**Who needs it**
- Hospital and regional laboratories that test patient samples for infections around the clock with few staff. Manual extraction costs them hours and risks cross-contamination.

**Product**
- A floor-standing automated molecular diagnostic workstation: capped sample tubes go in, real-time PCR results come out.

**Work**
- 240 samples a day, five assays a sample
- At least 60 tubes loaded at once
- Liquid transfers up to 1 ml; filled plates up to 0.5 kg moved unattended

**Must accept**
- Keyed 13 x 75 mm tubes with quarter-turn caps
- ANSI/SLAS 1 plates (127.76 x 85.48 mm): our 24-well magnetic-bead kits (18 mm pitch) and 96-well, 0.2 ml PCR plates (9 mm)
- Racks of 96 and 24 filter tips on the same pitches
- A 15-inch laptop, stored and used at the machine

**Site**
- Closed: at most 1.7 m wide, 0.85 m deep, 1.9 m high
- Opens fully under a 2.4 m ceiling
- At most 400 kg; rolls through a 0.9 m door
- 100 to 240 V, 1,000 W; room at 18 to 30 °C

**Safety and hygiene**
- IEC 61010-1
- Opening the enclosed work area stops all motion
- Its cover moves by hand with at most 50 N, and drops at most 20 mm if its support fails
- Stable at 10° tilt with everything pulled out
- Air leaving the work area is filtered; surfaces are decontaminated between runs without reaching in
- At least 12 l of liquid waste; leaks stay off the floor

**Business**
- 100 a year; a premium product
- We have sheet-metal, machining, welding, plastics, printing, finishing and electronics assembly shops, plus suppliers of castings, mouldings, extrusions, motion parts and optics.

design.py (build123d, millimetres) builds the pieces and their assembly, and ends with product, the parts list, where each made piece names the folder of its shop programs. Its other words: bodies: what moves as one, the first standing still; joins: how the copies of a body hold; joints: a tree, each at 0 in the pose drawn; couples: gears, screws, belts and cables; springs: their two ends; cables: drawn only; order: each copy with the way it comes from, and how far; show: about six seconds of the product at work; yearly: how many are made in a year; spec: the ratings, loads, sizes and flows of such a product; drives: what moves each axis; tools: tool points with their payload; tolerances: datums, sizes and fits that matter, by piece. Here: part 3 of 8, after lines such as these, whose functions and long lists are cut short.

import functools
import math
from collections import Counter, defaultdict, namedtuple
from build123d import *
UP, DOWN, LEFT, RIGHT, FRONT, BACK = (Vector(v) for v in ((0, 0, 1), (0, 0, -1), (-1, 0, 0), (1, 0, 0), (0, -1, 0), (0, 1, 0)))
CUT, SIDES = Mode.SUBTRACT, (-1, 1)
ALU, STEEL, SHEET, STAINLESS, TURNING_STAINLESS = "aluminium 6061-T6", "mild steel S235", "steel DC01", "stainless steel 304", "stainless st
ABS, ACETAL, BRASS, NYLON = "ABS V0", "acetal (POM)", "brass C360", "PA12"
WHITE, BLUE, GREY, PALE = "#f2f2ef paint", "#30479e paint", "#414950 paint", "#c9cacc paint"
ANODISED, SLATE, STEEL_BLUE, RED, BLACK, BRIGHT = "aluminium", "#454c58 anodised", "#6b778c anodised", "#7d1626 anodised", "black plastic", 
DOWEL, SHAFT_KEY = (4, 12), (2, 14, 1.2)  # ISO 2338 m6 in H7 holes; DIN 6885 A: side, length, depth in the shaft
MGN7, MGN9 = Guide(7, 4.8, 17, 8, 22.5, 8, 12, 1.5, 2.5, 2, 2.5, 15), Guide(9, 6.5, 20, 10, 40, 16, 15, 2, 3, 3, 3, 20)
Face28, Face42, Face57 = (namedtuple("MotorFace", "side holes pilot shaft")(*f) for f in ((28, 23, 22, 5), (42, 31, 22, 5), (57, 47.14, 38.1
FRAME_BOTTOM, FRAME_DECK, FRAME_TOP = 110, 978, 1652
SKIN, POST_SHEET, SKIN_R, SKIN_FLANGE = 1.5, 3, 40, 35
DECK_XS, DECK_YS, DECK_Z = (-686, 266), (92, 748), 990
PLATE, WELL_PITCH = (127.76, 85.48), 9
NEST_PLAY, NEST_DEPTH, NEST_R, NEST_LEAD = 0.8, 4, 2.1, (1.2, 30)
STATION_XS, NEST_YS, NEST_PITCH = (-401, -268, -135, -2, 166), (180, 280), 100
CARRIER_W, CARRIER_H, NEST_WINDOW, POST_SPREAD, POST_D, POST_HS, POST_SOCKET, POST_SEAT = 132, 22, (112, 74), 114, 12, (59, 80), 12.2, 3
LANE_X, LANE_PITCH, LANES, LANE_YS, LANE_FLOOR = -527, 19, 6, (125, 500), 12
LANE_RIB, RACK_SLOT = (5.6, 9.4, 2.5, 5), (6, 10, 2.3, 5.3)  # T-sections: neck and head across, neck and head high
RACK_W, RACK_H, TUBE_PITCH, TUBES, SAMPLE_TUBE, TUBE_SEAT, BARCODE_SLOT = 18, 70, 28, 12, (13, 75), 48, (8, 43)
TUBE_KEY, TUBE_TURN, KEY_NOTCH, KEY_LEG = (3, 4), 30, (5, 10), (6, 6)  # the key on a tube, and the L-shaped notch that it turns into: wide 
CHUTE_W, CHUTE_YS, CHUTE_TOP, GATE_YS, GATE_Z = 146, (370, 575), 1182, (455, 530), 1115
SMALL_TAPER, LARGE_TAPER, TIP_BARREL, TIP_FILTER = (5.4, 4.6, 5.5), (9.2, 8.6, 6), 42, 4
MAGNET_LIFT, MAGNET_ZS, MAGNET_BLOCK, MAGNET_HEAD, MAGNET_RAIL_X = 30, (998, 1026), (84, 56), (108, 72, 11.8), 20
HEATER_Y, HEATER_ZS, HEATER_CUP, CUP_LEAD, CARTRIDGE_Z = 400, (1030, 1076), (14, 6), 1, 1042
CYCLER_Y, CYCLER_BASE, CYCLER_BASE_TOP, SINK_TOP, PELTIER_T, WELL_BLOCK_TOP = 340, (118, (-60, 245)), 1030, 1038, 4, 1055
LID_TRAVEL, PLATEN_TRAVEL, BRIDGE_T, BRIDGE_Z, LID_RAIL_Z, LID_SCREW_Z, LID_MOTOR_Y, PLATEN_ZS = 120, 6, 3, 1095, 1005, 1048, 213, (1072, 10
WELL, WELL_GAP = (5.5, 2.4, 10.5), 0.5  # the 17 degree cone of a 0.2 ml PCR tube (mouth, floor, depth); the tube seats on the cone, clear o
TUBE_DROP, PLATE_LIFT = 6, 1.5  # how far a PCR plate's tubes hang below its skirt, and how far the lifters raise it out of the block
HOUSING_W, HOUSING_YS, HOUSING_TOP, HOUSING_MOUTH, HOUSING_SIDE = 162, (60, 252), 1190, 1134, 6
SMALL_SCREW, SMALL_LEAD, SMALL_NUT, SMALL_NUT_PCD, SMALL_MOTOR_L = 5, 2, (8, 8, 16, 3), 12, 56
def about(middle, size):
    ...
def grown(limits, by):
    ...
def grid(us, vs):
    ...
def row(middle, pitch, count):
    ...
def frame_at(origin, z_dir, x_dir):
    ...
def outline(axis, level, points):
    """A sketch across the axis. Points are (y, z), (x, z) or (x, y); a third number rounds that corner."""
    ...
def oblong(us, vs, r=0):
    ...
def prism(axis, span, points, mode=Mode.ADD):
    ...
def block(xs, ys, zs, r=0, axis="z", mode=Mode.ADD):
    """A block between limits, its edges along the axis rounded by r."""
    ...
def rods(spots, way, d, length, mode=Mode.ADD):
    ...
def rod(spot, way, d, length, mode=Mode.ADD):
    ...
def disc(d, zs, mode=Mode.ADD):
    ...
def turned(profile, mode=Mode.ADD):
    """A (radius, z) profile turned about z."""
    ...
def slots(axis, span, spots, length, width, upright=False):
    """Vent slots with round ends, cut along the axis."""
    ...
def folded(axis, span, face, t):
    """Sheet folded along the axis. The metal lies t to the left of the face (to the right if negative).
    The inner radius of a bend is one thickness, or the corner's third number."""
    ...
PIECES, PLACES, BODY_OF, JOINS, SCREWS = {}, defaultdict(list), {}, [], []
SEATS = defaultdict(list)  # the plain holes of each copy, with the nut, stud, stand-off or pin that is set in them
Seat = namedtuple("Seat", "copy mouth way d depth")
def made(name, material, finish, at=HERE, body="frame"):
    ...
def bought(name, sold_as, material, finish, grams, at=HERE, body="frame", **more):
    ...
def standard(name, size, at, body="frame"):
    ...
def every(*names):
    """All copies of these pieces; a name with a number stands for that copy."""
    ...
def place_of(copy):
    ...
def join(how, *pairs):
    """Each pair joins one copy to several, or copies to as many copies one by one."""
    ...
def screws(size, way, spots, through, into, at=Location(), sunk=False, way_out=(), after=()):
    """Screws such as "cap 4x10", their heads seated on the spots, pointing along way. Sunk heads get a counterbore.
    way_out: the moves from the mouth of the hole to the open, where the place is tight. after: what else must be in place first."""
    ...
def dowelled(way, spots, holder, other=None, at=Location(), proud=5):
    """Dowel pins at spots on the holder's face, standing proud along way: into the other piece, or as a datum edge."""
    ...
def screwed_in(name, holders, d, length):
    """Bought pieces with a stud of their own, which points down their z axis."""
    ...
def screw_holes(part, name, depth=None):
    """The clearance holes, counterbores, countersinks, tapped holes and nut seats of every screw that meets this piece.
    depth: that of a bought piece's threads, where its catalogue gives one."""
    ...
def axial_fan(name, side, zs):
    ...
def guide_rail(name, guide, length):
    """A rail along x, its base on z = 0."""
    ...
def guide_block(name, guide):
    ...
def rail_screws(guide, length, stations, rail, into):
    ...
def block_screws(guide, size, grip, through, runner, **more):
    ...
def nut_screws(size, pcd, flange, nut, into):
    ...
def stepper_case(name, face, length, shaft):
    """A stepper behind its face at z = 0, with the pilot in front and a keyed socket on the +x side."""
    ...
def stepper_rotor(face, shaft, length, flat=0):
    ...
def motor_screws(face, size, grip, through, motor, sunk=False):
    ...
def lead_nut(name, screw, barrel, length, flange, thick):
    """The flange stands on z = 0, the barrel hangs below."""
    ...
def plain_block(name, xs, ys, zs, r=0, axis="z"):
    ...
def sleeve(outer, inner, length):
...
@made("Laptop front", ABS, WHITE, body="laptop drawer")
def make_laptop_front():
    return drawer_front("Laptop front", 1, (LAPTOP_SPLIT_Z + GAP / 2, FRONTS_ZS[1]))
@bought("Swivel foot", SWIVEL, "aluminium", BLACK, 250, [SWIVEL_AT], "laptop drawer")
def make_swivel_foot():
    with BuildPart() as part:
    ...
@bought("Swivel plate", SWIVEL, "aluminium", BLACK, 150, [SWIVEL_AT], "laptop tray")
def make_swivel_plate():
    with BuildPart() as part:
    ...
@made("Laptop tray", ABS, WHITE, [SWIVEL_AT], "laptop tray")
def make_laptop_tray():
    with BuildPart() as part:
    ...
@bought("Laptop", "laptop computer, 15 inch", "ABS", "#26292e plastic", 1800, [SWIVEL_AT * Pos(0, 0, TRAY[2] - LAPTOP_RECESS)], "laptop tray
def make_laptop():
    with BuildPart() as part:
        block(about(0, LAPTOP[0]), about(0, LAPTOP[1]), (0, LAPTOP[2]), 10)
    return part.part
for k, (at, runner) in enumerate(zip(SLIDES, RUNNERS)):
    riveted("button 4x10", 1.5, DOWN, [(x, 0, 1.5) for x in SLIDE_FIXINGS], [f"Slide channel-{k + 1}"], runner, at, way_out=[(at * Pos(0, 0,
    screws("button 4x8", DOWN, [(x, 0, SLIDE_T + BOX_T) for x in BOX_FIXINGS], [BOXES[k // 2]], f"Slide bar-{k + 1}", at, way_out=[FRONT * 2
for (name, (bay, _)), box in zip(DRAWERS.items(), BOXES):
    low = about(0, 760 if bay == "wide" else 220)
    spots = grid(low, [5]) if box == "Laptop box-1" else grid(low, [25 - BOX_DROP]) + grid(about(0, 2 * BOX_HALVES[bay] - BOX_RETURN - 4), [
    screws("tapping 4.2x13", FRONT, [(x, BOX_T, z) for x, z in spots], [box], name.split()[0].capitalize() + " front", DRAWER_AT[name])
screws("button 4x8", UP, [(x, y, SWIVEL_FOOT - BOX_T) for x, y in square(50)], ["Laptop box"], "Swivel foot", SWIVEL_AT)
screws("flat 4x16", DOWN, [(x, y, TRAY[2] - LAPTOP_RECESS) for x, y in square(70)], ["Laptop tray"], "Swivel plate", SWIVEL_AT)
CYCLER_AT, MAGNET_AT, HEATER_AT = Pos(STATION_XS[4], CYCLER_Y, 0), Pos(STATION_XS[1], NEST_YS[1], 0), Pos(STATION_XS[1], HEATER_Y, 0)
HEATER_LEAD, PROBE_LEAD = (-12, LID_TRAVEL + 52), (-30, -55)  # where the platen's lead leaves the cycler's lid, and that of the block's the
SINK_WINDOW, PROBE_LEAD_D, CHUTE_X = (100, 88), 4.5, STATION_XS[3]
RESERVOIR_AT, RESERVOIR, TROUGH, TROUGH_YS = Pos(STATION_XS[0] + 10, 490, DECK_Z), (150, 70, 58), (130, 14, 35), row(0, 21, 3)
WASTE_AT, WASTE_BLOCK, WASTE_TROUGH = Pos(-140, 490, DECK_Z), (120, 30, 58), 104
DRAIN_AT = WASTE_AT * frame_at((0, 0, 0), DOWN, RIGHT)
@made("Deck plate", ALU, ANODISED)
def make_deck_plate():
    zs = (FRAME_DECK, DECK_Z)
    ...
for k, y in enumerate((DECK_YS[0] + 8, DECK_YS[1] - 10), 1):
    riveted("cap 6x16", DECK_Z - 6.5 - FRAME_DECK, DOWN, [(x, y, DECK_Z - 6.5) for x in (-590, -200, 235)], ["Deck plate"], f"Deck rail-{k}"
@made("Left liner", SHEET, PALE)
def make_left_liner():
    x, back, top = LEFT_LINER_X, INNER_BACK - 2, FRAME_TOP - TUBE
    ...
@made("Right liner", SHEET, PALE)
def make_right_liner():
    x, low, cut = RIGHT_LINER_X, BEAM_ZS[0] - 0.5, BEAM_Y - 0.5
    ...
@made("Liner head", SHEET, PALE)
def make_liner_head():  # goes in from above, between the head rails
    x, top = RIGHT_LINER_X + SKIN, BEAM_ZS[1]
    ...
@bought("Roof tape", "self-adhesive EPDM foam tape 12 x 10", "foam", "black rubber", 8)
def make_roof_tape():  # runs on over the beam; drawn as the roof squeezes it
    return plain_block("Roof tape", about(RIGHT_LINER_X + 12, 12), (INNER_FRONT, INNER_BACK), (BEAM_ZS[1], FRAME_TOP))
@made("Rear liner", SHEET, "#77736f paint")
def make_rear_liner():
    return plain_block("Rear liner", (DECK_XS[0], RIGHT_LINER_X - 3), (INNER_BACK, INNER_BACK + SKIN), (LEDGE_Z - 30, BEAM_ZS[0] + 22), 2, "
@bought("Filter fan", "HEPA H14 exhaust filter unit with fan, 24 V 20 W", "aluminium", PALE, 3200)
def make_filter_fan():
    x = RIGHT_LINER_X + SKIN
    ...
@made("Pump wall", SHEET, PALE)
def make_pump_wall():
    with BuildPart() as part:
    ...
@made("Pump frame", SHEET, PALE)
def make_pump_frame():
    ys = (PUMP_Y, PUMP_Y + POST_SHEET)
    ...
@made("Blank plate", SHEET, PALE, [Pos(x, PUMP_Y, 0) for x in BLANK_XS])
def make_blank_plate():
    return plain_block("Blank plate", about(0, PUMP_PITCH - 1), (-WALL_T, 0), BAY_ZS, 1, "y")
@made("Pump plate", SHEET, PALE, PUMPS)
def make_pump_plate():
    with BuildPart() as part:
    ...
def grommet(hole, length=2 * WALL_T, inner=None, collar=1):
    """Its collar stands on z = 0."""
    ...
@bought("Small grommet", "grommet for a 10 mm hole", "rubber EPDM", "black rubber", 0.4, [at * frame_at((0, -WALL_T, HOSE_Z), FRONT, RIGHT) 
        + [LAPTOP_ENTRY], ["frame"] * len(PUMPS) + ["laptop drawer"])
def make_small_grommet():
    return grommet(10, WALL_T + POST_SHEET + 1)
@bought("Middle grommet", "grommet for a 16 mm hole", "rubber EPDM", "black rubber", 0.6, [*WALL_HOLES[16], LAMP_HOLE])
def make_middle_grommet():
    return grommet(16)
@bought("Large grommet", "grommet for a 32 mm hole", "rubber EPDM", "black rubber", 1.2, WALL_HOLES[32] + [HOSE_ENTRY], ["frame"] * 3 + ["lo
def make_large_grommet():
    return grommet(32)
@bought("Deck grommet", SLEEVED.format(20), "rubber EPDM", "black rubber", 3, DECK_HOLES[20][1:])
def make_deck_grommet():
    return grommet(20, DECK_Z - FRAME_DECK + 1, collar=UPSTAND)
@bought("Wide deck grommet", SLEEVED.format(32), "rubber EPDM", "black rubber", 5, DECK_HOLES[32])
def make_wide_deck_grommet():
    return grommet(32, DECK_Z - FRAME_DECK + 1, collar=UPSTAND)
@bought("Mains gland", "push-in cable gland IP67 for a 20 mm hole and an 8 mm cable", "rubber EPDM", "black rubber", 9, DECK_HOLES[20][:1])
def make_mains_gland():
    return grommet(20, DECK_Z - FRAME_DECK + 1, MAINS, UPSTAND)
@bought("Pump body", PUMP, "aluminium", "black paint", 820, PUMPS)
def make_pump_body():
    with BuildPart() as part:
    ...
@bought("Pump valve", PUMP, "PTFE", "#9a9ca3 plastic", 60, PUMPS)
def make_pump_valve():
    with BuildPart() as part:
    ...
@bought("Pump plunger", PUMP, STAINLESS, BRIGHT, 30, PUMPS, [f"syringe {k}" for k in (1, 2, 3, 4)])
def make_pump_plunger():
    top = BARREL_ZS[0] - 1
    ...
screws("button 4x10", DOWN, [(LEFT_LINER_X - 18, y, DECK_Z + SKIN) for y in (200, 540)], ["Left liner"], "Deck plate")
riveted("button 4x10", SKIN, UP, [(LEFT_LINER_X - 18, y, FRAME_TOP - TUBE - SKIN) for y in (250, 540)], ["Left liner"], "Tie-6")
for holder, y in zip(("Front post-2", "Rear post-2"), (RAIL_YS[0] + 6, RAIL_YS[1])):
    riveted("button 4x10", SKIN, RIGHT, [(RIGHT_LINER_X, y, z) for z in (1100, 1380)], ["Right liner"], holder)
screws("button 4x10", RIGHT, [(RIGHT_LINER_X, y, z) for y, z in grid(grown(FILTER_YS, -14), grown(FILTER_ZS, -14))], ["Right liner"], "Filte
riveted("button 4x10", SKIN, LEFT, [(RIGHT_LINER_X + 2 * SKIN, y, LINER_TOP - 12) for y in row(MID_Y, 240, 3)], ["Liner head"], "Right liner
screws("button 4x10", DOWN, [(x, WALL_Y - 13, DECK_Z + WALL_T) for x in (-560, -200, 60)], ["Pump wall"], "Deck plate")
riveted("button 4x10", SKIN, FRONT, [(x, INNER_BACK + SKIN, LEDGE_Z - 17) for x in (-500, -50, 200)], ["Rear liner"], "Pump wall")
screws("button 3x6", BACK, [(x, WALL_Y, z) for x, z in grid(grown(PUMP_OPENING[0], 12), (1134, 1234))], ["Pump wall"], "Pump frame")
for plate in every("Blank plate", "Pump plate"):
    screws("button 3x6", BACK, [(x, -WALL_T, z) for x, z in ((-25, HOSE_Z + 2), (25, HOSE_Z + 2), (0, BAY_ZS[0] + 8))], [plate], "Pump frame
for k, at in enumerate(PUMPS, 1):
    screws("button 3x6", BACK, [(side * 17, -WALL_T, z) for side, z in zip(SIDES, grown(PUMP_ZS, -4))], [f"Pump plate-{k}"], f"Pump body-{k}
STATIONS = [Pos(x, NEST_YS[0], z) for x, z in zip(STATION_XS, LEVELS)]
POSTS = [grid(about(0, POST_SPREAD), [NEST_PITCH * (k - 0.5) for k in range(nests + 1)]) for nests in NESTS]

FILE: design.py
NEST_LEAD_H = NEST_LEAD[0] / math.tan(math.radians(NEST_LEAD[1]))


def carrier(name, nests):
    with BuildPart() as part:
        block(about(0, CARRIER_W), (-NEST_PITCH / 2 - 8, NEST_PITCH * (nests - 0.5) + 8), (0, CARRIER_H), 5)
        for k in range(nests):
            nest = oblong(about(0, PLATE[0] + NEST_PLAY), about(k * NEST_PITCH, PLATE[1] + NEST_PLAY), NEST_R)
            prism("z", (CARRIER_H - NEST_DEPTH, CARRIER_H), nest, CUT)
            extrude(outline("z", CARRIER_H - NEST_LEAD_H, nest), amount=NEST_LEAD_H, taper=-NEST_LEAD[1], mode=CUT)
            block(about(0, NEST_WINDOW[0]), about(k * NEST_PITCH, NEST_WINDOW[1]), (0, CARRIER_H), 6.5, mode=CUT)
        screw_holes(part, name)
    return part.part


@made("Long carrier", ALU, SLATE, STATIONS[:3])
def make_long_carrier():
    return carrier("Long carrier", 2)


@made("Short carrier", ALU, STEEL_BLUE, STATIONS[3:])
def make_short_carrier():
    return carrier("Short carrier", 1)


@made("Short post", STAINLESS, BRIGHT, [STATIONS[k] * Pos(x, y, -POST_HS[0] - POST_SEAT) for k in (0, 1) for x, y in POSTS[k]])
def make_short_post():
    return sleeve(POST_D, 6, POST_HS[0] + 2 * POST_SEAT)


@made("Tall post", STAINLESS, BRIGHT, [STATIONS[k] * Pos(x, y, -POST_HS[1] - POST_SEAT) for k in (2, 3, 4) for x, y in POSTS[k]])
def make_tall_post():
    return sleeve(POST_D, 6, POST_HS[1] + 2 * POST_SEAT)


posts = iter(every("Short post", "Tall post"))
for at, spots, top, size in zip(STATIONS, POSTS, every("Long carrier", "Short carrier"), ["cap 5x80"] * 2 + ["cap 5x100"] * 3):
    for x, y in spots:
        screws(size, DOWN, [(x, y, CARRIER_H - 11)], [top, next(posts)], "Deck plate", at, sunk=True)
        head = (at * Pos(x, y, 0)).position  # each post stands in a socket of the deck, and the carrier's socket drops over it
        SEATS[top].append(Seat(None, head, UP, POST_SOCKET, POST_SEAT))
        SEATS["Deck plate-1"].append(Seat(None, Vector(head.X, head.Y, DECK_Z), DOWN, POST_SOCKET, POST_SEAT))

NEST = Pos(0, 0, CARRIER_H - NEST_DEPTH)
SECOND_NEST = Pos(0, NEST_PITCH, 0) * NEST
WELLS_24, WELLS_96 = (grid(row(0, WELL_PITCH * n, 12 // n), row(0, WELL_PITCH * n, 8 // n)) for n in (2, 1))


def skirt(height):
    block(about(0, PLATE[0]), about(0, PLATE[1]), (0, 2.5), 3.2)
    block(about(0, PLATE[0] - 6), about(0, PLATE[1] - 4), (0, height), 3)


WELL_FOOT = 1  # a deep well's bottom above its skirt's


@bought("Deep-well plate", "pre-filled 24-well extraction plate", "PP", "#e4e8ee plastic", 140, [STATIONS[0] * NEST, STATIONS[0] * SECOND_NEST, STATIONS[1] * SECOND_NEST], prop=True)
def make_deep_well_plate():
    """The two on the first station hold reagents and stay there; the gripper carries the third between magnet nest and heater."""
    with BuildPart() as part:
        skirt(44)
        block(about(0, 116), about(0, 78), (0, 23), 2, mode=CUT)
        rods([(x, y, WELL_FOOT) for x, y in WELLS_24], UP, HEATER_CUP[0] - 0.2, 23)
        with BuildSketch(Plane.XY.offset(24)):
            with Locations(*WELLS_24):
                Rectangle(16.5, 16.5)
        extrude(amount=20, mode=CUT)
        rods([(x, y, WELL_FOOT + 1) for x, y in WELLS_24], UP, 12.4, 23, CUT)
    return part.part


@bought("PCR plate", "96-well PCR plate, 0.2 ml", "PP", "#c8cdd0 plastic", 25, [STATIONS[1] * NEST], prop=True)
def make_pcr_plate():
    (mouth, floor, depth), wall = WELL, 0.35
    cone, tip = depth - WELL_GAP, floor + (mouth - floor) * WELL_GAP / depth
    with BuildPart() as part:
        skirt(16)
        block(about(0, 116), about(0, 78), (0, 14), 2, mode=CUT)
        for inset, mode in ((0, Mode.ADD), (wall, CUT)):
            rods([(x, y, cone - TUBE_DROP) for x, y in WELLS_96], UP, mouth - 2 * inset, 22 - cone, mode)
            with Locations(*[(x, y, cone - TUBE_DROP) for x, y in WELLS_96]):
                Cone(tip / 2 - inset, mouth / 2 - inset, cone - inset, align=(Align.CENTER, Align.CENTER, Align.MAX), mode=mode)
    return part.part


def tip_rack(wells, d):
    with BuildPart() as part:
        skirt(23)
        block(about(0, 108), about(0, 72), (0, 20), mode=CUT)
        rods([(x, y, 23) for x, y in wells], DOWN, d, 3, CUT)
    return part.part


def tips(wells, d, length, taper, barrel):
    """The tips of one rack, hanging by their collars, each bored down to its filter."""
    mouth, end, seat = taper
    with BuildPart() as part:
        block(about(0, 107), about(0, 71), (23, 24))  # the collars, 1.4 wider than the tips, are drawn as one sheet
        rods([(x, y, 23) for x, y in wells], DOWN, d, barrel + TIP_FILTER)
        with Locations(*[(x, y, 23 - barrel - TIP_FILTER) for x, y in wells]):  # the cone that holds the liquid is drawn solid
            Cone(0.6, d / 2, length - barrel - TIP_FILTER, align=(Align.CENTER, Align.CENTER, Align.MAX))
        with Locations(*[(x, y, 24) for x, y in wells]):
            Cone(end / 2, mouth / 2, seat, align=(Align.CENTER, Align.CENTER, Align.MAX), mode=CUT)
        rods([(x, y, 24) for x, y in wells], DOWN, end, barrel, CUT)
    return part.part


@bought("Small tip rack", "rack of 96 filter tips, 1 ml", "PP", "#ecd219 plastic", 40, [STATIONS[2] * NEST], prop=True)
def make_small_tip_rack():
    return tip_rack(WELLS_96, 7)


@bought("Small tips", "rack of 96 filter tips, 1 ml", "PP", BLACK, 70, [STATIONS[2] * NEST], prop=True)
def make_small_tips():
    return tips(WELLS_96, 7, 95, SMALL_TAPER, 8)


@bought("Large tip rack", "rack of 24 wide filter tips, 1.25 ml", "PP", "#a81c22 plastic", 40, [STATIONS[2] * SECOND_NEST], prop=True)
def make_large_tip_rack():
    return tip_rack(WELLS_24, 11)


@bought("Large tips", "rack of 24 wide filter tips, 1.25 ml", "PP", "#a81c22 plastic", 50, [STATIONS[2] * SECOND_NEST], prop=True)
def make_large_tips():
    return tips(WELLS_24, 11, 98, LARGE_TAPER, TIP_BARREL)


SEALING_LID, LID_LEDGE, FINGER_NOTCH = (122, 81.5, 2), 10, (64, 7)


@bought("Cap tray", "tray for PCR plate lids", "PP", "#33363c plastic", 50, [STATIONS[3] * NEST], prop=True)
def make_cap_tray():  # the notch lets the pads close on the lowest lid
    with BuildPart() as part:
        block(about(0, PLATE[0]), about(0, PLATE[1]), (0, 23), 3.2)
        block(about(0, SEALING_LID[0] + 0.8), about(0, SEALING_LID[1] + 0.8), (LID_LEDGE, 23), 2, mode=CUT)
        block(about(0, FINGER_NOTCH[0]), about(0, 90), (FINGER_NOTCH[1], 23), mode=CUT)
        block(about(0, 96), about(0, 90), (18, 23), mode=CUT)
        block(about(0, 116), about(0, 76), (0, 5), 2, mode=CUT)
    return part.part


@bought("Sealing lid", "clip-on PCR plate lid with silicone face", "PP", "#33363c plastic", 12, [STATIONS[3] * NEST * Pos(0, 0, LID_LEDGE + k * SEALING_LID[2]) for k in range(3)], prop=True)
def make_sealing_lid():  # the platen clips it onto the plate, where it stays; the clips are left off
    return plain_block("Sealing lid", about(0, SEALING_LID[0]), about(0, SEALING_LID[1]), (0, SEALING_LID[2]), 3)


@bought("Plate tray", "tray for a finished PCR plate", "PP", "#c9ccc8 plastic", 30, [STATIONS[4] * NEST], prop=True)
def make_plate_tray():
    with BuildPart() as part:
        block(about(0, PLATE[0]), about(0, PLATE[1]), (0, 15), 3.2)
        block(about(0, 116), about(0, 76), (2, 15), 2, mode=CUT)
        block(about(0, 112), about(0, 90), (9, 15), mode=CUT)
    return part.part


GUIDES_AT = [STATIONS[k] * Pos(0, -NEST_PITCH / 2, CARRIER_H) for k in (2, 3)]


GUIDE_FOOT = 3


def nest_guide(name, height, posts, web):
    """It leads a rack or tray into its nest."""
    with BuildPart() as part:
        block(about(0, 2 * posts[1] + 2), (-7, 6), (0, GUIDE_FOOT), 1)
        for side in SIDES:
            prism("x", (side * posts[0], side * posts[1]), [(2, 0), (6, 0), (6, height - 4), (4, height), (2, height)])
        block(about(0, 2 * posts[0] + 2), (2, 6), (0, web))
        screw_holes(part, name)
    return part.part


@made("Rack guide", NYLON, "white plastic", GUIDES_AT[:1])
def make_rack_guide():
    return nest_guide("Rack guide", 26, (14, 27), 10)


@made("Tray guide", NYLON, "white plastic", GUIDES_AT[1:])
def make_tray_guide():  # its posts stand further apart, so that the front finger goes down between them
    return nest_guide("Tray guide", 16, (25, 33), GUIDE_FOOT)


for guide, top, at in zip(("Rack guide", "Tray guide"), ("Long carrier-3", "Short carrier-1"), GUIDES_AT):
    screws("flat 3x10", DOWN, [(side * 8, -2, GUIDE_FOOT) for side in SIDES], [guide], top, at)
join("rests", ("Deep-well plate-1", "Long carrier-1"), ("Deep-well plate-2", "Long carrier-1"), ("PCR plate", "Long carrier-2"), ("Small tip rack", "Long carrier-3"),
     ("Deep-well plate-3", "Long carrier-2"), ("Large tip rack", "Long carrier-3"), ("Cap tray", "Short carrier-1"), ("Plate tray", "Short carrier-2"),
     *zip(every("Sealing lid"), every("Cap tray", "Sealing lid")))

LANE_XS = row(LANE_X, LANE_PITCH, LANES)
RACKS = [Pos(x, LANE_YS[0], DECK_Z + LANE_FLOOR) for x in LANE_XS]
TUBE_YS = [40 + TUBE_PITCH * k for k in range(TUBES)]
KNOB_Z, RACK_MAGNET, RACK_MAGNET_SEAT, RACK_MAGNET_Z, LANE_STOP = 19, (6, 3), 5.9, 12, (8, 30)


def tee(x, z, section):
    neck, head, low, high = section
    right = [(neck / 2, 0), (neck / 2, low), (head / 2, low), (head / 2, high)]
    return [(x + u, z + v) for u, v in right] + [(x - u, z + v) for u, v in right[::-1]]


@made("Lane plate", ACETAL, BLACK)
def make_lane_plate():
    """A rack slides in on a T-rib, which keeps it upright, until its magnet takes the steel stop."""
    floor = DECK_Z + LANE_FLOOR
    with BuildPart() as part:
        block(about(LANE_X, LANES * LANE_PITCH), (LANE_YS[0] - 8, LANE_YS[1] - 1), (DECK_Z, floor))
        for x in LANE_XS:
            prism("y", grown(LANE_YS, -12), tee(x, floor, LANE_RIB))
        screw_holes(part, "Lane plate")
    return part.part


@made("Lane stop", STEEL, GREY)
def make_lane_stop():
    return plain_block("Lane stop", about(LANE_X, LANES * LANE_PITCH), (LANE_YS[1], LANE_YS[1] + LANE_STOP[0]), (DECK_Z, DECK_Z + LANE_STOP[1]))


@made("Sample rack", ACETAL, BLACK, RACKS)
def make_sample_rack():
    length, notch_floor = LANE_YS[1] - LANE_YS[0], RACK_H - KEY_NOTCH[1]
    with BuildPart() as part:
        block(about(0, RACK_W), (0, length), (0, RACK_H))
        prism("y", (0, length), tee(0, 0, RACK_SLOT), CUT)
        rods([(0, y, RACK_H) for y in TUBE_YS], DOWN, SAMPLE_TUBE[0] + 0.5, TUBE_SEAT, CUT)
        rod((0, length, RACK_MAGNET_Z), FRONT, RACK_MAGNET_SEAT, RACK_MAGNET[1] + 2, CUT)
        for y in TUBE_YS:  # a barcode slot, open to the top, and the notch whose lip holds the tube's key down while its cap is undone
            block((-RACK_W / 2, -4), about(y, BARCODE_SLOT[0]), (RACK_H - BARCODE_SLOT[1], RACK_H + 5), 3.5, "x", CUT)
            block((4, RACK_W / 2), about(y, KEY_NOTCH[0]), (notch_floor, RACK_H + 5), 2.2, "x", CUT)
            block((4, RACK_W / 2), (y - KEY_NOTCH[0] / 2, y + KEY_LEG[0]), (notch_floor, notch_floor + KEY_LEG[1]), 2.2, "x", CUT)
        screw_holes(part, "Sample rack")
    return part.part


@standard("Rack magnet", "MAGNET 6x3", [at * frame_at((0, LANE_YS[1] - LANE_YS[0], RACK_MAGNET_Z), FRONT, RIGHT) for at in RACKS])
def make_rack_magnet():
    with BuildPart() as part:
        disc(RACK_MAGNET[0], (0, RACK_MAGNET[1]))
    return part.part


@bought("Rack knob", "knurled knob 14 mm with stud M5 x 12", STAINLESS, BRIGHT, 12, [at * frame_at((0, 0, KNOB_Z), FRONT, RIGHT) for at in RACKS])
def make_rack_knob():
    with BuildPart() as part:
        turned([(0, -12), (2, -12), (2.5, -11.5), (2.5, 0), (4, 0), (4, 8), (7, 8), (7, 13), (6, 14), (0, 14)])
    return part.part


SAMPLE, CAP_ZS, CAP_LUG = "keyed sample tube 13 x 75 with quarter-turn cap", (-4, 14), (3, 20, (4, 8))
LOADED = [(rack, y) for rack, count in enumerate((3, 3, 1, 1), 1) for y in TUBE_YS[-count:]]  # the racks are filled from the back
TUBES_AT = [RACKS[rack - 1] * Pos(0, y, RACK_H - TUBE_SEAT) for rack, y in LOADED]


@bought("Sample tube", SAMPLE, "PP", "#d5d9de plastic", 6, [at * Rot(0, 0, TUBE_TURN) for at in TUBES_AT], prop=True)
def make_sample_tube():
    r, length = SAMPLE_TUBE[0] / 2, SAMPLE_TUBE[1]
    with BuildPart() as part:
        turned([(0, 0), (3, 0), (r, 4), (r, length), (r - 1, length), (r - 1, 4.5), (2.5, 1), (0, 1)])
        block((r - 0.5, r + 2), about(0, TUBE_KEY[0]), about(TUBE_SEAT - KEY_NOTCH[1] + KEY_LEG[1] / 2, TUBE_KEY[1]))
    return part.part


@bought("Sample cap", SAMPLE, "PP", "#d5d9de plastic", 2, [at * Pos(0, 0, SAMPLE_TUBE[1]) for at in TUBES_AT], prop=True)
def make_sample_cap():
    """The key's pin goes down the slot and turns a quarter under the lips, where it drives and carries the cap."""
    r, (low, top) = SAMPLE_TUBE[0] / 2, CAP_ZS
    with BuildPart() as part:
        block(about(0, CAP_LUG[0]), about(0, CAP_LUG[1]), CAP_LUG[2])
        turned([(0, 0), (r, 0), (r, low), (r + 1, low), (r + 1, top), (0, top)])  # its thread is left off
        disc(7.2, (4, top), CUT)
        block(about(0, 4.5), about(0, 11.5), (4, top), mode=CUT)
        for turn in (90, 270):
            revolve(outline("y", 0, oblong((3, 5.75), (4, top - 3))).rotate(Axis.Z, turn), Axis.Z, 110, mode=CUT)
    return part.part


CAP_PARK_AT, CAP_PARK = Pos(-560, 536, DECK_Z), (30, 26, 117)


@made("Cap park", ACETAL, "white plastic", [CAP_PARK_AT])
def make_cap_park():  # the cap hangs here by its lugs, its wet rim touching nothing, while the probe fetches a tip and the sample
    wide, deep, high = CAP_PARK
    with BuildPart() as part:
        block(about(0, wide), about(0, deep), (0, high))
        disc(16, (high - 25, high), CUT)
        block(about(0, CAP_LUG[0] + 2), about(0, deep), (high - 4, high), mode=CUT)
        screw_holes(part, "Cap park")
    return part.part


screws("flat 3x20", DOWN, [(x, y, DECK_Z + LANE_FLOOR) for x, y in grid(about(LANE_X, 4 * LANE_PITCH), row(sum(LANE_YS) / 2, 150, 3))], ["Lane plate"], "Deck plate")
screws("cap 4x20", UP, [(x, LANE_YS[1] + LANE_STOP[0] / 2, FRAME_DECK) for x in about(LANE_X, 4 * LANE_PITCH)], ["Deck plate"], "Lane stop")
screws("cap 5x25", UP, [(x, 0, FRAME_DECK - DECK_Z) for x in about(0, 16)], ["Deck plate"], "Cap park", CAP_PARK_AT)
screwed_in("Rack knob", every("Sample rack"), 5, 12)
join("press", ("Rack magnet", "Sample rack"))
join("magnet", ("Rack magnet", "Lane stop"))
join("rests", ("Sample rack", "Lane plate"), *((f"Sample tube-{k}", f"Sample rack-{rack}") for k, (rack, _) in enumerate(LOADED, 1)))

READER_XS, READER_YS, READER_ZS = (-640, -605), (125, 185), (1011, 1075)


@made("Reader stand", ALU, SLATE)
def make_reader_stand():
    return plain_block("Reader stand", (READER_XS[0], READER_XS[1] + 12), grown(READER_YS, -10), (DECK_Z, READER_ZS[0]))


@bought("Barcode reader", "laser barcode reader, class 2, 24 V 3 W", "aluminium", "#243c8c paint", 200)
def make_barcode_reader():
    with BuildPart() as part:
        block(READER_XS, READER_YS, READER_ZS, 3, "y")
        block(about(READER_XS[1], 3), grown(READER_YS, -10), grown(READER_ZS, -14), mode=CUT)
        block(about(READER_XS[0] + 10, 0.6), about(READER_YS[0], 1), READER_ZS, mode=CUT)  # the seam of its cover
        corners = [(x, READER_YS[0], z) for x, z in grid(grown(READER_XS, -4), grown(READER_ZS, -4))]  # its own screws, in their recesses
        rods(corners, BACK, 4.5, 1.5, CUT)
        rods(corners, BACK, 3.5, 1.5)
        screw_holes(part, "Barcode reader")
    return part.part


screws("cap 4x20", UP, [(READER_XS[0] + 15, y, DECK_Z + 6) for y in grown(READER_YS, -19)], ["Reader stand"], "Barcode reader", sunk=True)
screws("cap 4x25", DOWN, [(READER_XS[1] + 6, y, READER_ZS[0] - 5) for y in grown(READER_YS, -19)], ["Reader stand"], "Deck plate", sunk=True)


@bought("Deck knob", "knurled locating knob 14 mm", STAINLESS, BRIGHT, 20, [Pos(x, y, DECK_Z) for x, y in ((-372, 118), (136, 250), (197, 118))])
def make_deck_knob():
    with BuildPart() as part:
        turned([(0, 0), (5, 0), (4, 4), (4, 18), (7, 21), (7, 27), (0, 27)])
        screw_holes(part, "Deck knob")
    return part.part


for knob in every("Deck knob"):
    screws("cap 4x20", UP, [(0, 0, FRAME_DECK - DECK_Z)], ["Deck plate"], knob, place_of(knob))

# Used tips come in by the gate in the chute's side and move forward until their collars are under the comb, which strips them as the
# lift rises. Its three forks take every other wide tip, so the six come off in two strokes of 65 N at most.
COMB_Y, COMB_FORK, COMB_XS, STRIPPER_X = 424, (22, 16), row(CHUTE_X + 5, 4 * WELL_PITCH, 3), CHUTE_X - 50


@made("Chute hood", SHEET, WHITE)
def make_chute_hood():
    front, foot = CHUTE_YS[0], DECK_Z + SKIN
    with BuildPart() as part:
        folded("x", about(CHUTE_X, CHUTE_W - 2 * SKIN), [(front - 20, foot), (front, foot), (front, CHUTE_TOP), (COMB_Y, CHUTE_TOP)], -SKIN)
        for x in COMB_XS:
            block(about(x, COMB_FORK[0]), (COMB_Y - 5, COMB_Y + COMB_FORK[1]), (CHUTE_TOP - SKIN, CHUTE_TOP), 2)
        slots("z", about(CHUTE_TOP, 10), grid(COMB_XS, [COMB_Y + COMB_FORK[1]]), 26, LARGE_TAPER[0] + 0.8, upright=True)
        slots("z", about(CHUTE_TOP, 10), [(STRIPPER_X, COMB_Y)], 26, SMALL_TAPER[0] + 1, upright=True)
        screw_holes(part, "Chute hood")
    return part.part


@made("Chute back", SHEET, WHITE)
def make_chute_back():
    back, foot = CHUTE_YS[1], DECK_Z + SKIN
    with BuildPart() as part:
        folded("x", about(CHUTE_X, CHUTE_W - 2 * SKIN), [(back - 30, CHUTE_TOP), (back, CHUTE_TOP), (back, foot), (back + 20, foot)], -SKIN)
        screw_holes(part, "Chute back")
    return part.part


@made("Chute side", SHEET, WHITE, [Pos(CHUTE_X + side * (CHUTE_W - SKIN) / 2, 0, 0) for side in SIDES])
def make_chute_side():
    (front, back), (near, far) = CHUTE_YS, GATE_YS
    with BuildPart() as part:
        gate = [(far, CHUTE_TOP, 3), (far, GATE_Z, 8), (near, GATE_Z, 8), (near, CHUTE_TOP, 3)]
        prism("x", about(0, SKIN), [(front, DECK_Z + 1), (back, DECK_Z + 1), (back, CHUTE_TOP, 2 * SKIN), *gate, (front, CHUTE_TOP, 2 * SKIN)])
    return part.part


TROUGH_AT = Pos(CHUTE_X, 113, DECK_Z)


@made("Trough tray", SHEET, WHITE, [TROUGH_AT])
def make_trough_tray():
    with BuildPart() as part:
        folded("y", (4, 200), [(-48, 45), (-48, 0), (48, 0), (48, 45)], SKIN)
        folded("x", about(0, 88), [(0, 20), (0, 0), (204, 0), (204, 45)], SKIN)
        block(about(0, 138), (0, SKIN), (8, 68), 3, "y")
        screw_holes(part, "Trough tray")
    return part.part


@bought("Tray handle", "bail handle 80 mm", STAINLESS, "chrome", 30, [TROUGH_AT * frame_at((0, 0, 24), FRONT, RIGHT)])
def make_tray_handle():
    with BuildPart() as part:
        with BuildLine(Plane.XY.offset(7)) as bail:
            FilletPolyline((-40, 0), (-40, 33), (40, 33), (40, 0), radius=18)
        with BuildSketch(Plane((-40, 0, 7), z_dir=BACK)):
            Circle(2.5)
        sweep(path=bail.line)
        rods([(side * 40, 0, 0) for side in SIDES], UP, 9, 12)
        screw_holes(part, "Tray handle")
    return part.part


for y, name in zip(grown(CHUTE_YS, 12), ("Chute hood", "Chute back")):
    screws("button 4x10", DOWN, [(x, y, DECK_Z + SKIN) for x in about(CHUTE_X, 100)], [name], "Deck plate")
screws("button 4x8", FRONT, [(side * 40, SKIN, 24) for side in SIDES], ["Trough tray"], "Tray handle", TROUGH_AT)
join("weld", ("Chute side", "Chute hood"), ("Chute side", "Chute back"))  # TIG corner seams
join("rests", ("Trough tray", "Deck plate"))

FILLER_AT, FILLER_H, FILLER_ARM, RESERVOIR_PINS = RESERVOIR_AT * Pos(RESERVOIR[0] / 2 + 10, 0, 0), 78, (32, 8), [(x, 0, 0) for x in about(0, 120)]
FILLERS = [FILLER_AT * Pos(8 - FILLER_ARM[0], y, FILLER_H) for y in TROUGH_YS]


@made("Reservoir", ACETAL, BLACK, [RESERVOIR_AT])
def make_reservoir():  # three reagents for all six tips; it lifts off its two pins to be emptied and washed
    long, wide, high = RESERVOIR
    with BuildPart() as part:
        block(about(0, long), about(0, wide), (0, high), 5)
        slots("z", (high - TROUGH[2], high), grid([0], TROUGH_YS), *TROUGH[:2])
        rods(RESERVOIR_PINS, UP, DOWEL[0] + 0.4, 7, CUT)
    return part.part


@made("Filler arm", ACETAL, "white plastic", [FILLER_AT])
def make_filler_arm():  # its spouts fill the troughs across an air gap
    reach, under = -FILLER_ARM[0], FILLER_H - FILLER_ARM[1]
    with BuildPart() as part:
        prism("y", about(0, 58), [(-6, 0), (6, 0), (6, FILLER_H), (reach, FILLER_H), (reach, under), (-6, under, 8.5)])
        screw_holes(part, "Filler arm")
    return part.part


@made("Waste trough", ACETAL, "white plastic", [WASTE_AT])
def make_waste_trough():  # stands well apart from the reagents, and the probe rinses it down its drain
    long, wide, high = WASTE_BLOCK
    with BuildPart() as part:
        block(about(0, long), about(0, wide), (0, high), 5)
        slots("z", (high - TROUGH[2], high), [(0, 0)], WASTE_TROUGH, TROUGH[1])
        screw_holes(part, "Waste trough")
    return part.part


@bought("Hose fitting", "push-in fitting M5 for 3 mm tube, with seal", "PP", "white plastic", 1, FILLERS)
def make_hose_fitting():
    with BuildPart() as part:
        turned([(1, -10), (2.5, -10), (2.5, 0), (4.5, 0), (4.5, 12), (1, 12)])
    return part.part


@bought("Drain fitting", "hose barb M8 for 8 mm hose, with seal", "PP", "white plastic", 2, [DRAIN_AT])
def make_drain_fitting():
    with BuildPart() as part:
        turned([(2.5, -16), (4, -16), (4, 0), (6, 0), (6, 12), (3.5, 12), (3.5, 22), (4.2, 22), (3.2, 28), (2.5, 28)])
    return part.part

screws("cap 5x25", UP, [(side * 40, 0, FRAME_DECK - DECK_Z) for side in SIDES], ["Deck plate"], "Waste trough", WASTE_AT)
screws("cap 5x25", UP, [(0, y, FRAME_DECK - DECK_Z) for y in about(0, 36)], ["Deck plate"], "Filler arm", FILLER_AT)
screwed_in("Hose fitting", every("Filler arm") * len(FILLERS), 5, 10)
screwed_in("Drain fitting", every("Waste trough"), 8, 16)
dowelled(UP, RESERVOIR_PINS, "Deck plate", at=RESERVOIR_AT)
join("rests", ("Reservoir", "Deck plate"))


# Magnet lift, lid, press, plungers and jaws have no home sensor: each runs at low current against its end stop, where its driver sees the stall
SMALL_DRIVE = "lead screw stepper 28 mm with encoder, Tr5 x 2, 1 A, 0.1 N m"
HEATER_POSTS = grid(about(0, 80), about(0, 44))


@made("Heater block", ALU, "#1e1f22 anodised", [HEATER_AT])
def make_heater_block():
    """Its cups take the wells of an extraction plate and centre it."""
    with BuildPart() as part:
        block(about(0, NEST_WINDOW[0] - 2), about(0, NEST_WINDOW[1] - 2), HEATER_ZS, 6)
        with Locations(*[(x, y, HEATER_ZS[1]) for x, y in WELLS_24]):
            CounterSinkHole(HEATER_CUP[0] / 2, HEATER_CUP[0] / 2 + CUP_LEAD, HEATER_CUP[1], 90)
        rod((0, NEST_WINDOW[1] / 2 - 1, CARTRIDGE_Z), FRONT, 8.1, 62, CUT)
        screw_holes(part, "Heater block")
    return part.part


@made("Heater post", "phenolic laminate", "#5a3a22 plastic", [HEATER_AT * Pos(x, y, DECK_Z) for x, y in HEATER_POSTS])
def make_heater_post():
    return sleeve(POST_D, 6, HEATER_ZS[0] - DECK_Z)


@bought("Heater cartridge", "cartridge heater 8 x 60, 24 V 60 W, with thermistor and thermal cut-out", STAINLESS, BRIGHT, 20, [HEATER_AT * frame_at((0, NEST_WINDOW[1] / 2 - 1, CARTRIDGE_Z), FRONT, RIGHT)])
def make_heater_cartridge():
    with BuildPart() as part:
        disc(8, (0, 60))
    return part.part


for k, (x, y) in enumerate(HEATER_POSTS, 1):
    screws("cap 5x60", UP, [(x, y, FRAME_DECK)], ["Deck plate", f"Heater post-{k}"], "Heater block", HEATER_AT)
screws("set 4x8", UP, [(0, 0, HEATER_ZS[0])], [], "Heater block", HEATER_AT)  # the cartridge lies in thermal paste

# A bored magnet rises to 0.2 under each well, north and south up in turn like a chessboard. With 380 to 460 mT at the floor, 1 um beads
# leave 1 ml in under a minute; they settle in a ring, and the tip draws from its bare middle.
MAGNET_BACK, MAGNET_TOP, MAGNET_ROD = MAGNET_HEAD[1] / 2, MAGNET_ZS[1] + MAGNET_HEAD[2], (14, 4, 8)
MAGNET_RAIL_Y, MAGNET_RAIL_ZS, MAGNET_SCREW_TOP = MAGNET_BACK + MGN7.height, (993, 1048), 1035
MOTOR_COLLAR = (46, 40, 6)


@made("Magnet block", ALU, RED, [MAGNET_AT], "magnet lift")
def make_magnet_block():
    """The screw's bore is blind, so the head is a roof over screw and motor."""
    with BuildPart() as part:
        block(about(0, MAGNET_BLOCK[0]), (MAGNET_BACK - MAGNET_BLOCK[1], MAGNET_BACK), MAGNET_ZS, 3)
        block(about(0, MAGNET_HEAD[0]), about(0, MAGNET_HEAD[1]), (MAGNET_ZS[1], MAGNET_TOP), 8)
        rods([(x, y, MAGNET_TOP) for x, y in WELLS_24], DOWN, MAGNET_ROD[0] + 0.2, MAGNET_ROD[2], CUT)
        disc(SMALL_NUT[0] + 0.2, (MAGNET_ZS[0], MAGNET_SCREW_TOP + 1), CUT)
        screw_holes(part, "Magnet block")
    return part.part


@bought("Magnet rod", "NdFeB ring magnet 14 x 4 x 8, N42, nickel plated, poles on its faces", "steel", "chrome", 8.5,
        [MAGNET_AT * Pos(x, y, MAGNET_TOP - MAGNET_ROD[2]) for x, y in WELLS_24], "magnet lift")
def make_magnet_rod():
    return sleeve(*MAGNET_ROD)


@made("Motor collar", ALU, ANODISED, [MAGNET_AT * Pos(0, 0, DECK_Z)])
def make_motor_collar():  # bonded to the deck all round; it keeps a spill from the motor's pilot and screws
    return sleeve(*MOTOR_COLLAR)


@made("Magnet column", ALU, ANODISED, [MAGNET_AT])
def make_magnet_column():
    return plain_block("Magnet column", (MAGNET_RAIL_X - 24, MAGNET_RAIL_X + 12), (MAGNET_RAIL_Y, MAGNET_RAIL_Y + 12), (DECK_Z, MAGNET_RAIL_ZS[1]))


@bought("Magnet rail", "linear guide MGN7C", "steel", BRIGHT, 12, [MAGNET_AT * frame_at((MAGNET_RAIL_X, MAGNET_RAIL_Y, MAGNET_RAIL_ZS[0]), FRONT, UP)])
def make_magnet_rail():
    return guide_rail("Magnet rail", MGN7, MAGNET_RAIL_ZS[1] - MAGNET_RAIL_ZS[0])


def small_guide_block(at, body):
    return bought("Small block", "linear guide MGN7C", "steel", BRIGHT, 10, at, body)


def small_drive(motor, nut, fixed, moving):
    bought("Small motor", SMALL_DRIVE, "steel", "black paint", 190, [motor], fixed)
    bought("Small nut", SMALL_DRIVE, ACETAL, BLACK, 2, [nut], moving)
    return every("Small motor")[-1], every("Small nut")[-1]


@small_guide_block([MAGNET_AT * frame_at((MAGNET_RAIL_X, MAGNET_RAIL_Y, MAGNET_ZS[0] + 8), FRONT, UP)], "magnet lift")
def make_small_block():
    return guide_block("Small block", MGN7)


@functools.cache
def make_small_motor():
    return stepper_case("Small motor", Face28, SMALL_MOTOR_L, SMALL_SCREW)


@functools.cache
def make_small_nut():
    return lead_nut("Small nut", SMALL_SCREW, *SMALL_NUT)


def small_nut_screws(nut, into, length=8):
    nut_screws(f"cap 2x{length}", SMALL_NUT_PCD, SMALL_NUT[3], nut, into)


motor, nut = small_drive(MAGNET_AT * frame_at((0, 0, FRAME_DECK), UP, BACK), MAGNET_AT * frame_at((0, 0, MAGNET_ZS[0]), DOWN, BACK), "frame", "magnet lift")


@bought("Magnet screw", SMALL_DRIVE, STAINLESS, BRIGHT, 25, [place_of(motor)], "magnet screw")
def make_magnet_screw():
    return stepper_rotor(Face28, SMALL_SCREW, MAGNET_SCREW_TOP - FRAME_DECK)


motor_screws(Face28, "cap 2.5x12", 9, "Deck plate", motor, sunk=True)
small_nut_screws(nut, "Magnet block")
rail_screws(MGN7, 6, (32.5, 47.5), "Magnet rail", "Magnet column")
block_screws(MGN7, "cap 2x25", 23, ["Magnet block"], "Small block-1", sunk=MAGNET_BLOCK[1])
screws("cap 4x20", UP, [(MAGNET_RAIL_X + x, MAGNET_RAIL_Y + 6, FRAME_DECK) for x in (-18, 6)], ["Deck plate"], "Magnet column", MAGNET_AT)
join("glue", ("Magnet rod", "Magnet block"), ("Motor collar", "Deck plate"))  # epoxy, which also fills the magnets' bores

# ---------------------------------------------------------------- cycler

BASE_X, BRIDGE_X, BRIDGE_YS = CYCLER_BASE[0] / 2, CYCLER_BASE[0] / 2 + MGN9.height, (62, 184)
BRIDGE_BACK, BRIDGE_TOP, BRIDGE_FOOT = BRIDGE_YS[1] + BRIDGE_T + 1, BRIDGE_Z + BRIDGE_T, LID_RAIL_Z - 13
# The cooler's 44 fins, 0.65 m2, hang in the open below the deck. At the cycle's mean of 200 W the sink stands 20 K over the air.
COOLER, SINK_FAN, FINS, FIN_Z = "tower heat-pipe cooler 0.1 K/W with fan 92 mm, 24 V 12 W", (92, 82.5, 25), (92, 80, 2.5, 44), FRAME_DECK - 60
BLOCK_FLOOR, BLOCK_FOOT, WELL_FIELD, FIBRE_XS, FIBRE_SLOT, FIBRE_Z = SINK_TOP + PELTIER_T, 3, (110, 74), row(0, 2 * WELL_PITCH, 6), 6, WELL_BLOCK_TOP - 7.5
BLOCK_SCREWS, WASHER_STACK = grid((-4 * WELL_PITCH, -2 * WELL_PITCH, 2 * WELL_PITCH, 4 * WELL_PITCH), row(0, 42.5, 3)), (6, 3.2, 3)
THERMISTOR, THERMISTORS = (3, 25), [frame_at((0, -WELL_FIELD[1] / 2, BLOCK_FLOOR + 5.5), BACK, RIGHT), frame_at((0, 50, CYCLER_BASE_TOP + 4), FRONT, RIGHT)]


@made("Cycler base", ALU, SLATE, [CYCLER_AT])
def make_cycler_base():  # bedded on the deck in sealant
    zs = (DECK_Z, CYCLER_BASE_TOP)
    with BuildPart() as part:
        block(about(0, CYCLER_BASE[0]), CYCLER_BASE[1], zs)
        block(about(0, SINK_WINDOW[0]), about(0, SINK_WINDOW[1]), zs, 7, mode=CUT)
        block(about(0, 90), (75, 185), zs, 10, mode=CUT)
        rod((*PROBE_LEAD, zs[0]), UP, PROBE_LEAD_D, zs[1] - zs[0], CUT)
        screw_holes(part, "Cycler base")
    return part.part


@bought("Heat sink", COOLER, "aluminium", ANODISED, 820, [CYCLER_AT])
def make_heat_sink():
    wide, deep, pitch, count = FINS
    with BuildPart() as part:
        block(about(0, CYCLER_BASE[0] - 2), about(0, 100), (CYCLER_BASE_TOP, SINK_TOP))
        rods([(x, y, CYCLER_BASE_TOP) for x, y in grid(about(0, 52), row(0, 22, 3))], DOWN, 8, CYCLER_BASE_TOP - FIN_Z + pitch * count / 2)
        with Locations(*[(0, 0, z) for z in row(FIN_Z, pitch, count)]):
            Box(wide, deep, 0.5)
        for side in SIDES:
            block((side * (wide / 2 - 10), side * wide / 2), (deep / 2 - 8, deep / 2), about(FIN_Z, SINK_FAN[0]))
        rod(THERMISTORS[1].position, FRONT, THERMISTOR[0] + 0.1, THERMISTOR[1] + 1, CUT)
        screw_holes(part, "Heat sink")
    return part.part


@bought("Sink fan", COOLER, "PA6", BLACK, 130, [CYCLER_AT * frame_at((0, FINS[1] / 2, FIN_Z), BACK, RIGHT)])
def make_sink_fan():
    return axial_fan("Sink fan", SINK_FAN[0], (0, SINK_FAN[2]))


@bought("Peltier element", "Peltier element 40 x 36 for thermal cycling, 12 V 6 A", "ceramic", "white plastic", 22, [CYCLER_AT * Pos(x, y, SINK_TOP) for x, y in grid(about(0, 54), about(0, 42))])
def make_peltier_element():
    with BuildPart() as part:
        block(about(0, 40), about(0, 36), (0, PELTIER_T))
    return part.part


@made("Well block", ALU, ANODISED, [CYCLER_AT])
def make_well_block():
    """200 g, for 2 K a second up and 1 down. Each slot opens a window into the wells on both its sides."""
    foot, (mouth, floor, depth) = BLOCK_FLOOR + BLOCK_FOOT, WELL
    lightening = grid(row(0, 2 * WELL_PITCH, 5), row(0, WELL_PITCH, 7))
    with BuildPart() as part:
        block(about(0, WELL_FIELD[0]), about(0, 96), (BLOCK_FLOOR, foot))
        block(about(0, WELL_FIELD[0]), about(0, WELL_FIELD[1]), (BLOCK_FLOOR, WELL_BLOCK_TOP))
        with Locations(*[(x, y, WELL_BLOCK_TOP) for x, y in WELLS_96]):
            Cone(floor / 2, mouth / 2, depth, align=(Align.CENTER, Align.CENTER, Align.MAX), mode=CUT)
        rods([(x, y, WELL_BLOCK_TOP) for x, y in lightening if x and y], DOWN, 5, WELL_BLOCK_TOP - foot, CUT)
        rods([(x, y, WELL_BLOCK_TOP) for x, y in BLOCK_SCREWS if not y], DOWN, WASHER_STACK[0] + 0.2, WELL_BLOCK_TOP - foot, CUT)
        for x in FIBRE_XS:
            block(about(x, FIBRE_SLOT), about(0, WELL_FIELD[1]), (FIBRE_Z, WELL_BLOCK_TOP), mode=CUT)
        rod(THERMISTORS[0].position, BACK, THERMISTOR[0] + 0.1, THERMISTOR[1] + 1, CUT)
        screw_holes(part, "Well block")
    return part.part


@bought("Washer stack", "captive stack of disc springs on a PEEK washer, M3, 500 N", STAINLESS, BRIGHT, 0.3, [CYCLER_AT * Pos(x, y, BLOCK_FLOOR + BLOCK_FOOT) for x, y in BLOCK_SCREWS])
def make_washer_stack():
    return sleeve(*WASHER_STACK)


@bought("Thermistor probe", "NTC thermistor probe 3 x 25, 10 k, 0.1 K", STAINLESS, BRIGHT, 1, [CYCLER_AT * at for at in THERMISTORS])
def make_thermistor_probe():  # one reads the block beside its middle wells, one the sink
    with BuildPart() as part:
        disc(THERMISTOR[0], (0, THERMISTOR[1]))
    return part.part


@bought("Block cutout", "bimetal thermal cut-out 115 C, 24 V 10 A", "ceramic", BRIGHT, 2, [CYCLER_AT * Pos(side * (WELL_FIELD[0] / 2 + 1.5), 0, BLOCK_FLOOR + 4) for side in SIDES])
def make_block_cutout():  # in series with the two Peltier elements of its side
    return plain_block("Block cutout", about(0, 3), about(0, 16), about(0, 7), 1)


COMB_SPINE, COMB_H = (46, 52), 4


@bought("Fibre comb", "fibre comb with 96 side-looking pairs and their bundle", STAINLESS, BRIGHT, 30, [CYCLER_AT])
def make_fibre_comb():
    """Behind the wells its fingers step down onto the block's foot, and pass 2 under the seated plate's skirt."""
    edge, foot, back = WELL_FIELD[1] / 2, BLOCK_FLOOR + BLOCK_FOOT, COMB_SPINE[1]
    with BuildPart() as part:
        block(about(0, 96), COMB_SPINE, (foot, foot + COMB_H))
        for x in FIBRE_XS:
            prism("x", about(x, FIBRE_SLOT - 1.6), [(1 - edge, FIBRE_Z), (edge + 0.3, FIBRE_Z), (edge + 0.3, foot), (back, foot), (back, foot + COMB_H),
                                                     (edge + 2, foot + COMB_H), (edge, FIBRE_Z + COMB_H), (1 - edge, FIBRE_Z + COMB_H)])
    return part.part


# A sprung lifter lies under each short side of the plate's skirt. With the plate seated the four springs push 126 N, which leaves the cones
# 174 N of the press and 60 N to come free at a friction of 0.3; raised, they still push 88 N. The gripper takes a loose plate.
SKIRT_Z = WELL_BLOCK_TOP - WELL[2] + WELL_GAP + TUBE_DROP
SILL, SILL_YS, SHOULDER_L, LIFTER, LIFTER_PIN_YS, LIFTER_SPRING_YS = (9, 28), (CYCLER_BASE[1][0], 53), 8, (104, 6), about(0, 95), about(0, 44)
SILL_TOP, SILL_X = SKIRT_Z + PLATE_LIFT - SHOULDER_L, BASE_X + SILL[0] / 2
SILL_FOOT, LIFTER_Z, SILLS = SILL_TOP - SILL[1], SKIRT_Z + PLATE_LIFT - LIFTER[1], [CYCLER_AT * Pos(side * SILL_X, 0, 0) for side in SIDES]
Spring = namedtuple("Spring", "wire outer coils free fitted")
LIFTERS, LIFTER_SPRING = ["left lifter", "right lifter"], Spring(0.9, 6, 8, 20, 16.5)


@made("Cycler sill", ALU, "#1e1f22 anodised", SILLS)
def make_cycler_sill():  # fills the gap between base and lid, and carries a lifter
    with BuildPart() as part:
        block(about(0, SILL[0]), SILL_YS, (SILL_FOOT, SILL_TOP))
        rods([(0, y, LIFTER_Z) for y in LIFTER_SPRING_YS], DOWN, LIFTER_SPRING.outer + 0.4, LIFTER_SPRING.fitted, CUT)
        screw_holes(part, "Cycler sill")
    return part.part


@made("Plate lifter", ALU, "#1e1f22 anodised", SILLS, LIFTERS)
def make_plate_lifter():
    with BuildPart() as part:
        block(about(0, SILL[0] - 1), about(0, LIFTER[0]), (LIFTER_Z, LIFTER_Z + LIFTER[1]))
        rods([(0, y, LIFTER_Z) for y in LIFTER_PIN_YS], UP, 4.2, LIFTER[1], CUT)
    return part.part


@made("Lifter spring", "spring steel", BRIGHT, [at * Pos(0, y, LIFTER_Z - LIFTER_SPRING.fitted) for at in SILLS for y in LIFTER_SPRING_YS])
def make_lifter_spring():
    return sleeve(LIFTER_SPRING.outer, LIFTER_SPRING.outer - 2 * LIFTER_SPRING.wire, LIFTER_SPRING.fitted)


# The shut lid is sealed against light all round: by the door's gasket in front, a felt on each sill, and its own gasket on the back wall.
BACK_WALL_YS, BACK_WALL_TOP, LID_GASKET_T = (SILL_YS[1], SILL_YS[1] + 6), 1066, 10
BUNDLE_X, BUNDLE_D, PELTIER_LEAD_X = -44, 4, 43


@made("Cycler wall", ACETAL, BLACK, [CYCLER_AT])
def make_cycler_wall():  # fibre bundle and leads fill their holes; the plastic does not chafe them
    with BuildPart() as part:
        block(about(0, 2 * SILL_X + SILL[0]), BACK_WALL_YS, (SILL_FOOT, BACK_WALL_TOP), 1, "y")
        block(about(0, CYCLER_BASE[0] + 0.4), BACK_WALL_YS, (DECK_Z, CYCLER_BASE_TOP), mode=CUT)
        ways = [(BUNDLE_X, BLOCK_FLOOR + BLOCK_FOOT + COMB_H / 2, BUNDLE_D), (0, THERMISTORS[1].position.Z, THERMISTOR[0]), *((side * PELTIER_LEAD_X, SINK_TOP + PELTIER_T / 2, 3) for side in SIDES)]
        for x, z, d in ways:
            rod((x, BACK_WALL_YS[0], z), BACK, d + 0.2, BACK_WALL_YS[1] - BACK_WALL_YS[0], CUT)
        screw_holes(part, "Cycler wall")
    return part.part


@bought("Sill felt", "self-adhesive black felt tape 12 x 1", "felt", "black rubber", 0.5, [CYCLER_AT * Pos(side * (BRIDGE_X - 0.5), 0, 0) for side in SIDES])
def make_sill_felt():
    return plain_block("Sill felt", about(0, 1), (SILL_YS[0] + GASKET[1], BACK_WALL_YS[1]), (CYCLER_BASE_TOP, CYCLER_BASE_TOP + 12))


@made("Lid gasket", "foam", "black rubber", [CYCLER_AT], "lid")
def make_lid_gasket():  # EPDM foam; it fills the lid's back from side to side, and the shut lid presses it 1 onto the wall
    ys = (BRIDGE_BACK - LID_GASKET_T, BRIDGE_BACK)
    with BuildPart() as part:
        block(about(0, 2 * BRIDGE_X), ys, (SILL_FOOT, BRIDGE_Z), BRIDGE_T, "y")
        block(about(0, CYCLER_BASE[0] + 1), ys, (DECK_Z, BACK_WALL_TOP - 6), 3, "y", CUT)
    return part.part


GUIDE_XS, LID_RAILS = about(0, 88), [CYCLER_AT * frame_at((side * BASE_X, -30, LID_RAIL_Z), RIGHT * side, BACK) for side in SIDES]


@bought("Lid rail", "linear guide MGN9H", "steel", BRIGHT, 70, LID_RAILS)
def make_lid_rail():
    return guide_rail("Lid rail", MGN9, LID_TRAVEL + 60)


@bought("Lid block", "linear guide MGN9H", "steel", BRIGHT, 26, [at * Pos(LID_TRAVEL + 30, 0, 0) for at in LID_RAILS], "lid")
def make_lid_block():
    return guide_block("Lid block", MGN9)


LID_WASHER = (7, 3.2, 0.5)

@standard("Lid washer", "ISO7089 M3", [at * Pos(x, y, MGN9.height + BRIDGE_T) for at in PLACES["Lid block"] for x, y in grid(about(0, MGN9.along), about(0, MGN9.across))], "lid")
def make_lid_washer():  # keeps its screw off the floor of the block's thread
    return sleeve(*LID_WASHER)


@made("Lid bridge", STAINLESS, BRIGHT, [CYCLER_AT], "lid")
def make_lid_bridge():
    """Shut, it boxes the plate in: its front edge lies on the door's gasket and its back behind the cycler's wall."""
    with BuildPart() as part:
        folded("y", BRIDGE_YS, [(-BRIDGE_X, BRIDGE_FOOT), (-BRIDGE_X, BRIDGE_Z), (BRIDGE_X, BRIDGE_Z), (BRIDGE_X, BRIDGE_FOOT)], BRIDGE_T)
        folded("x", about(0, 2 * (BRIDGE_X - BRIDGE_T - 1)), [(BRIDGE_YS[0], BRIDGE_Z), (BRIDGE_BACK, BRIDGE_Z), (BRIDGE_BACK, LID_SCREW_Z + 4)], BRIDGE_T)
        block(about(0, 60), (BRIDGE_BACK, BRIDGE_BACK + BRIDGE_T), about(LID_SCREW_Z, 22))
        rod((0, LID_TRAVEL, BRIDGE_Z), UP, Face42.pilot + 0.3, BRIDGE_T, CUT)
        rod((0, BRIDGE_BACK, LID_SCREW_Z), BACK, SMALL_NUT[0] + 0.3, BRIDGE_T, CUT)
        rods([(x, LID_TRAVEL, BRIDGE_Z) for x in GUIDE_XS], UP, 7, BRIDGE_T, CUT)
        rod((*HEATER_LEAD, BRIDGE_Z), UP, 10, BRIDGE_T, CUT)
        screw_holes(part, "Lid bridge")
    return part.part


@bought("Lid grommet", "sealing grommet for a 10 mm hole and a 4 mm lead", "silicone", "black rubber", 0.6, [CYCLER_AT * Pos(*HEATER_LEAD, BRIDGE_TOP)], "lid")
def make_lid_grommet():
    return grommet(10, BRIDGE_T + 1, 4.2)


DOOR_Y, DOOR_TOP, GASKET = CYCLER_BASE[1][0], 1108, (5, 3)


@made("Cycler door", STAINLESS, BRIGHT, [CYCLER_AT])
def make_cycler_door():
    ys = (DOOR_Y - BRIDGE_T, DOOR_Y)
    with BuildPart() as part:
        block(about(0, HOUSING_W - 2 * HOUSING_SIDE), ys, (BRIDGE_FOOT, DOOR_TOP), 3, "y")
        block(about(0, 88), ys, (FRAME_DECK, CYCLER_BASE_TOP - 2), 3, "y", CUT)
        screw_holes(part, "Cycler door")
    return part.part
